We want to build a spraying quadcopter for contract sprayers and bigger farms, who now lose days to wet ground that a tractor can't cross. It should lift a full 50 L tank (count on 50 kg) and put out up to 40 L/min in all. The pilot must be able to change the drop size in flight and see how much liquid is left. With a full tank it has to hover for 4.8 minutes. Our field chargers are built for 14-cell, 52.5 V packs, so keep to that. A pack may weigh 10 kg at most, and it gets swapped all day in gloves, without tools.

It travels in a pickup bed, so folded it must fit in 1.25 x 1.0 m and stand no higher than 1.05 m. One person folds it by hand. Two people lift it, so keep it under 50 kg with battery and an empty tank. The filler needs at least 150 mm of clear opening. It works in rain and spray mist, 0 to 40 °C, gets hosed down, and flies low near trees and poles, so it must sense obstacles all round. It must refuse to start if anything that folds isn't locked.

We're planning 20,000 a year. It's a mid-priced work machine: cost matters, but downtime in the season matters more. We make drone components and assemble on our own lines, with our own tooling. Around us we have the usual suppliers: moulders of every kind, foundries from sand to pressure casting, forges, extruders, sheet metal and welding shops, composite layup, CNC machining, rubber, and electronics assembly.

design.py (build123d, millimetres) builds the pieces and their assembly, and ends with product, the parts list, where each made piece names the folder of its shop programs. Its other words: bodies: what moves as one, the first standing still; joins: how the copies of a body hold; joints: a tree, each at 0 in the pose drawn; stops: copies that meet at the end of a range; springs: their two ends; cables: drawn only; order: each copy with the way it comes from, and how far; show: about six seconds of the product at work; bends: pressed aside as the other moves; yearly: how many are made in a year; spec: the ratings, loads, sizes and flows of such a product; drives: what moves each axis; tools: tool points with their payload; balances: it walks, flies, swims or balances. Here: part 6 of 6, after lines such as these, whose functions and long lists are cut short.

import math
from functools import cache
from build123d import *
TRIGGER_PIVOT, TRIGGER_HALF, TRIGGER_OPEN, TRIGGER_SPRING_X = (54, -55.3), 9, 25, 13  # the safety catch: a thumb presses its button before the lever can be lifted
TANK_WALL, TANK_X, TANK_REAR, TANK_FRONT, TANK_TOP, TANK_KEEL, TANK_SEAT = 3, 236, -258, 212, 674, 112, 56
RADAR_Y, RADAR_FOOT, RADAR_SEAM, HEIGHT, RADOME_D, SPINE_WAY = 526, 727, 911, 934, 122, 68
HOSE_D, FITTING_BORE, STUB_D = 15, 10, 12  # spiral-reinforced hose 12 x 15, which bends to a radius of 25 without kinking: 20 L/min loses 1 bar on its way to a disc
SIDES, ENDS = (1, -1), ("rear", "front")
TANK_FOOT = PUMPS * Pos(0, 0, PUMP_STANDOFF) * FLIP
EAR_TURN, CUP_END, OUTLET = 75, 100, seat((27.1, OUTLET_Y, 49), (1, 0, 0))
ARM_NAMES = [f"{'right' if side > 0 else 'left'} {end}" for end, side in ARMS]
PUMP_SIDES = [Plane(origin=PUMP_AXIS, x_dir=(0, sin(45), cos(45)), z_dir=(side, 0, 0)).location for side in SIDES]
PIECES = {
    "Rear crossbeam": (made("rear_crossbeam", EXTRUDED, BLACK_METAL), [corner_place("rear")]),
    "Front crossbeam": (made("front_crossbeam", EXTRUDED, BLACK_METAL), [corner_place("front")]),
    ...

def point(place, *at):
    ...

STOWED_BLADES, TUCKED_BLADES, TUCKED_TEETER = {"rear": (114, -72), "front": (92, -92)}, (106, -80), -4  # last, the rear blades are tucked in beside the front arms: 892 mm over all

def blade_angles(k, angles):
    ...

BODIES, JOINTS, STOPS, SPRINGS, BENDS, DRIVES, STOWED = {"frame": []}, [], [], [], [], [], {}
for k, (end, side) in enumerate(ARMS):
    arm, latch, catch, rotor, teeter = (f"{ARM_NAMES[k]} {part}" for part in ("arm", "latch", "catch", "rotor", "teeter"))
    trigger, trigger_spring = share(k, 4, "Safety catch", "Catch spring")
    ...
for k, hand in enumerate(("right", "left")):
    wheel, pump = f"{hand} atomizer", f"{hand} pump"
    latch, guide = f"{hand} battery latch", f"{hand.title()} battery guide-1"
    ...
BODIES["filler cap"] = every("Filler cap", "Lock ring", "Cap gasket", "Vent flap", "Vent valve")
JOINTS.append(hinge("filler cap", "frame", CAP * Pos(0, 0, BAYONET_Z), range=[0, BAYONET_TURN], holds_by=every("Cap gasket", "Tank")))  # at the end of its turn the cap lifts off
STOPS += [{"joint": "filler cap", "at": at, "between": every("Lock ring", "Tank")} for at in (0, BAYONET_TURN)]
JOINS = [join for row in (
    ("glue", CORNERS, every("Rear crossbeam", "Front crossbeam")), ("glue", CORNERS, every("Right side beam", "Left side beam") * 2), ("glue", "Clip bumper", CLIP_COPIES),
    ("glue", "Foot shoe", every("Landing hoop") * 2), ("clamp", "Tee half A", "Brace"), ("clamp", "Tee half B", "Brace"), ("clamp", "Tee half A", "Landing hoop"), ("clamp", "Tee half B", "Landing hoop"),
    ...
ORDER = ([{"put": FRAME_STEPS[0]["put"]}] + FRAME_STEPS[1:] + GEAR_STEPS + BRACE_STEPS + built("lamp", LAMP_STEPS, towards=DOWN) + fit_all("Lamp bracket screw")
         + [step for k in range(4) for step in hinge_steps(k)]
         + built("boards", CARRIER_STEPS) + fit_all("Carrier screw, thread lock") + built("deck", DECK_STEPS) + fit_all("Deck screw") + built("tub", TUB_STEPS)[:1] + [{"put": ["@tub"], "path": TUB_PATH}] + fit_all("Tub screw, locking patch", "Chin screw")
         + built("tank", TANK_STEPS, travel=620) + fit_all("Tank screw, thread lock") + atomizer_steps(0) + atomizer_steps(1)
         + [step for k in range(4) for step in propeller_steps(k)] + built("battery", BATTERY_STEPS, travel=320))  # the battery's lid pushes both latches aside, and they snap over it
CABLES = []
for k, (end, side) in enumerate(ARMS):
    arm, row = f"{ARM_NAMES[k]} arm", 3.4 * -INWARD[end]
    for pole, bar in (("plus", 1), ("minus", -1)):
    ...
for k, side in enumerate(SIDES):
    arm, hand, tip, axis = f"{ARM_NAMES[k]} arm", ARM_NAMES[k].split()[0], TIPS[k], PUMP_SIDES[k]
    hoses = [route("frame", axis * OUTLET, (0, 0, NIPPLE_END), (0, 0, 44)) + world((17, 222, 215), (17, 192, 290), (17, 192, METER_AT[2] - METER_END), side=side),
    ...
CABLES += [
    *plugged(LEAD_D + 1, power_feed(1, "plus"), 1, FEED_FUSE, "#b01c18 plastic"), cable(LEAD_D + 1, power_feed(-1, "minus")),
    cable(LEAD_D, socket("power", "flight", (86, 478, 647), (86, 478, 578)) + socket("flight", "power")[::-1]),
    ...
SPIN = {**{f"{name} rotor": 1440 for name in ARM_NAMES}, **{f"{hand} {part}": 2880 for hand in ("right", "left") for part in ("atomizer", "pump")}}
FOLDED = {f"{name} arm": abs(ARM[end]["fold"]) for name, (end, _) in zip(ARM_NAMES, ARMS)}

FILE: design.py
TUCKED = {joint: angle for k, side in enumerate(SIDES) for joint, angle in {**blade_angles(k, TUCKED_BLADES), f"{ARM_NAMES[k]} teeter": side * TUCKED_TEETER}.items()}

product = {
    "name": "Agricultural spraying quadcopter drone",
    "yearly": 20000,
    "pieces": {name: entry for name, (entry, _) in PIECES.items()},
    "bodies": BODIES, "joins": JOINS, "joints": JOINTS, "stops": STOPS, "springs": SPRINGS, "bends": BENDS, "drives": DRIVES, "cables": CABLES, "order": ORDER,
    "tools": [{"on": "Tank-1", "at": [0, 0, TANK_TOP - TANK_WALL], "payload_kg": 50}],
    "balances": True,
    "show": [{"move": SPIN, "seconds": 3, "steady": True},
             {"move": {f"{name} catch": TRIGGER_OPEN for name in ARM_NAMES}, "seconds": 0.3},
             {"move": {joint: angle for ready in STOWED.values() for joint, angle in ready.items()}, "seconds": 1},
             {"move": {arm: angle for arm, angle in FOLDED.items() if "front" in arm}, "seconds": 1},
             {"move": {arm: angle for arm, angle in FOLDED.items() if "rear" in arm}, "seconds": 1},
             {"move": TUCKED, "seconds": 0.5}],
    "spec": {"grams": 49000, "size": [None, None, HEIGHT], "volts": 52.5, "watts": 12200, "run_hours": 0.08, "use": "outdoor, wet", "celsius": [0, 40],
             "flows": [{"of": "water", "bar": 1.5, "in": point(TANK_FOOT, 0, 0, 6), "out": point(axis * OUTLET, 0, 0, 1), "bore": FITTING_BORE} for axis in PUMP_SIDES]},  # from the tank to each pump's outlet; the hoses beyond stand under cables
}
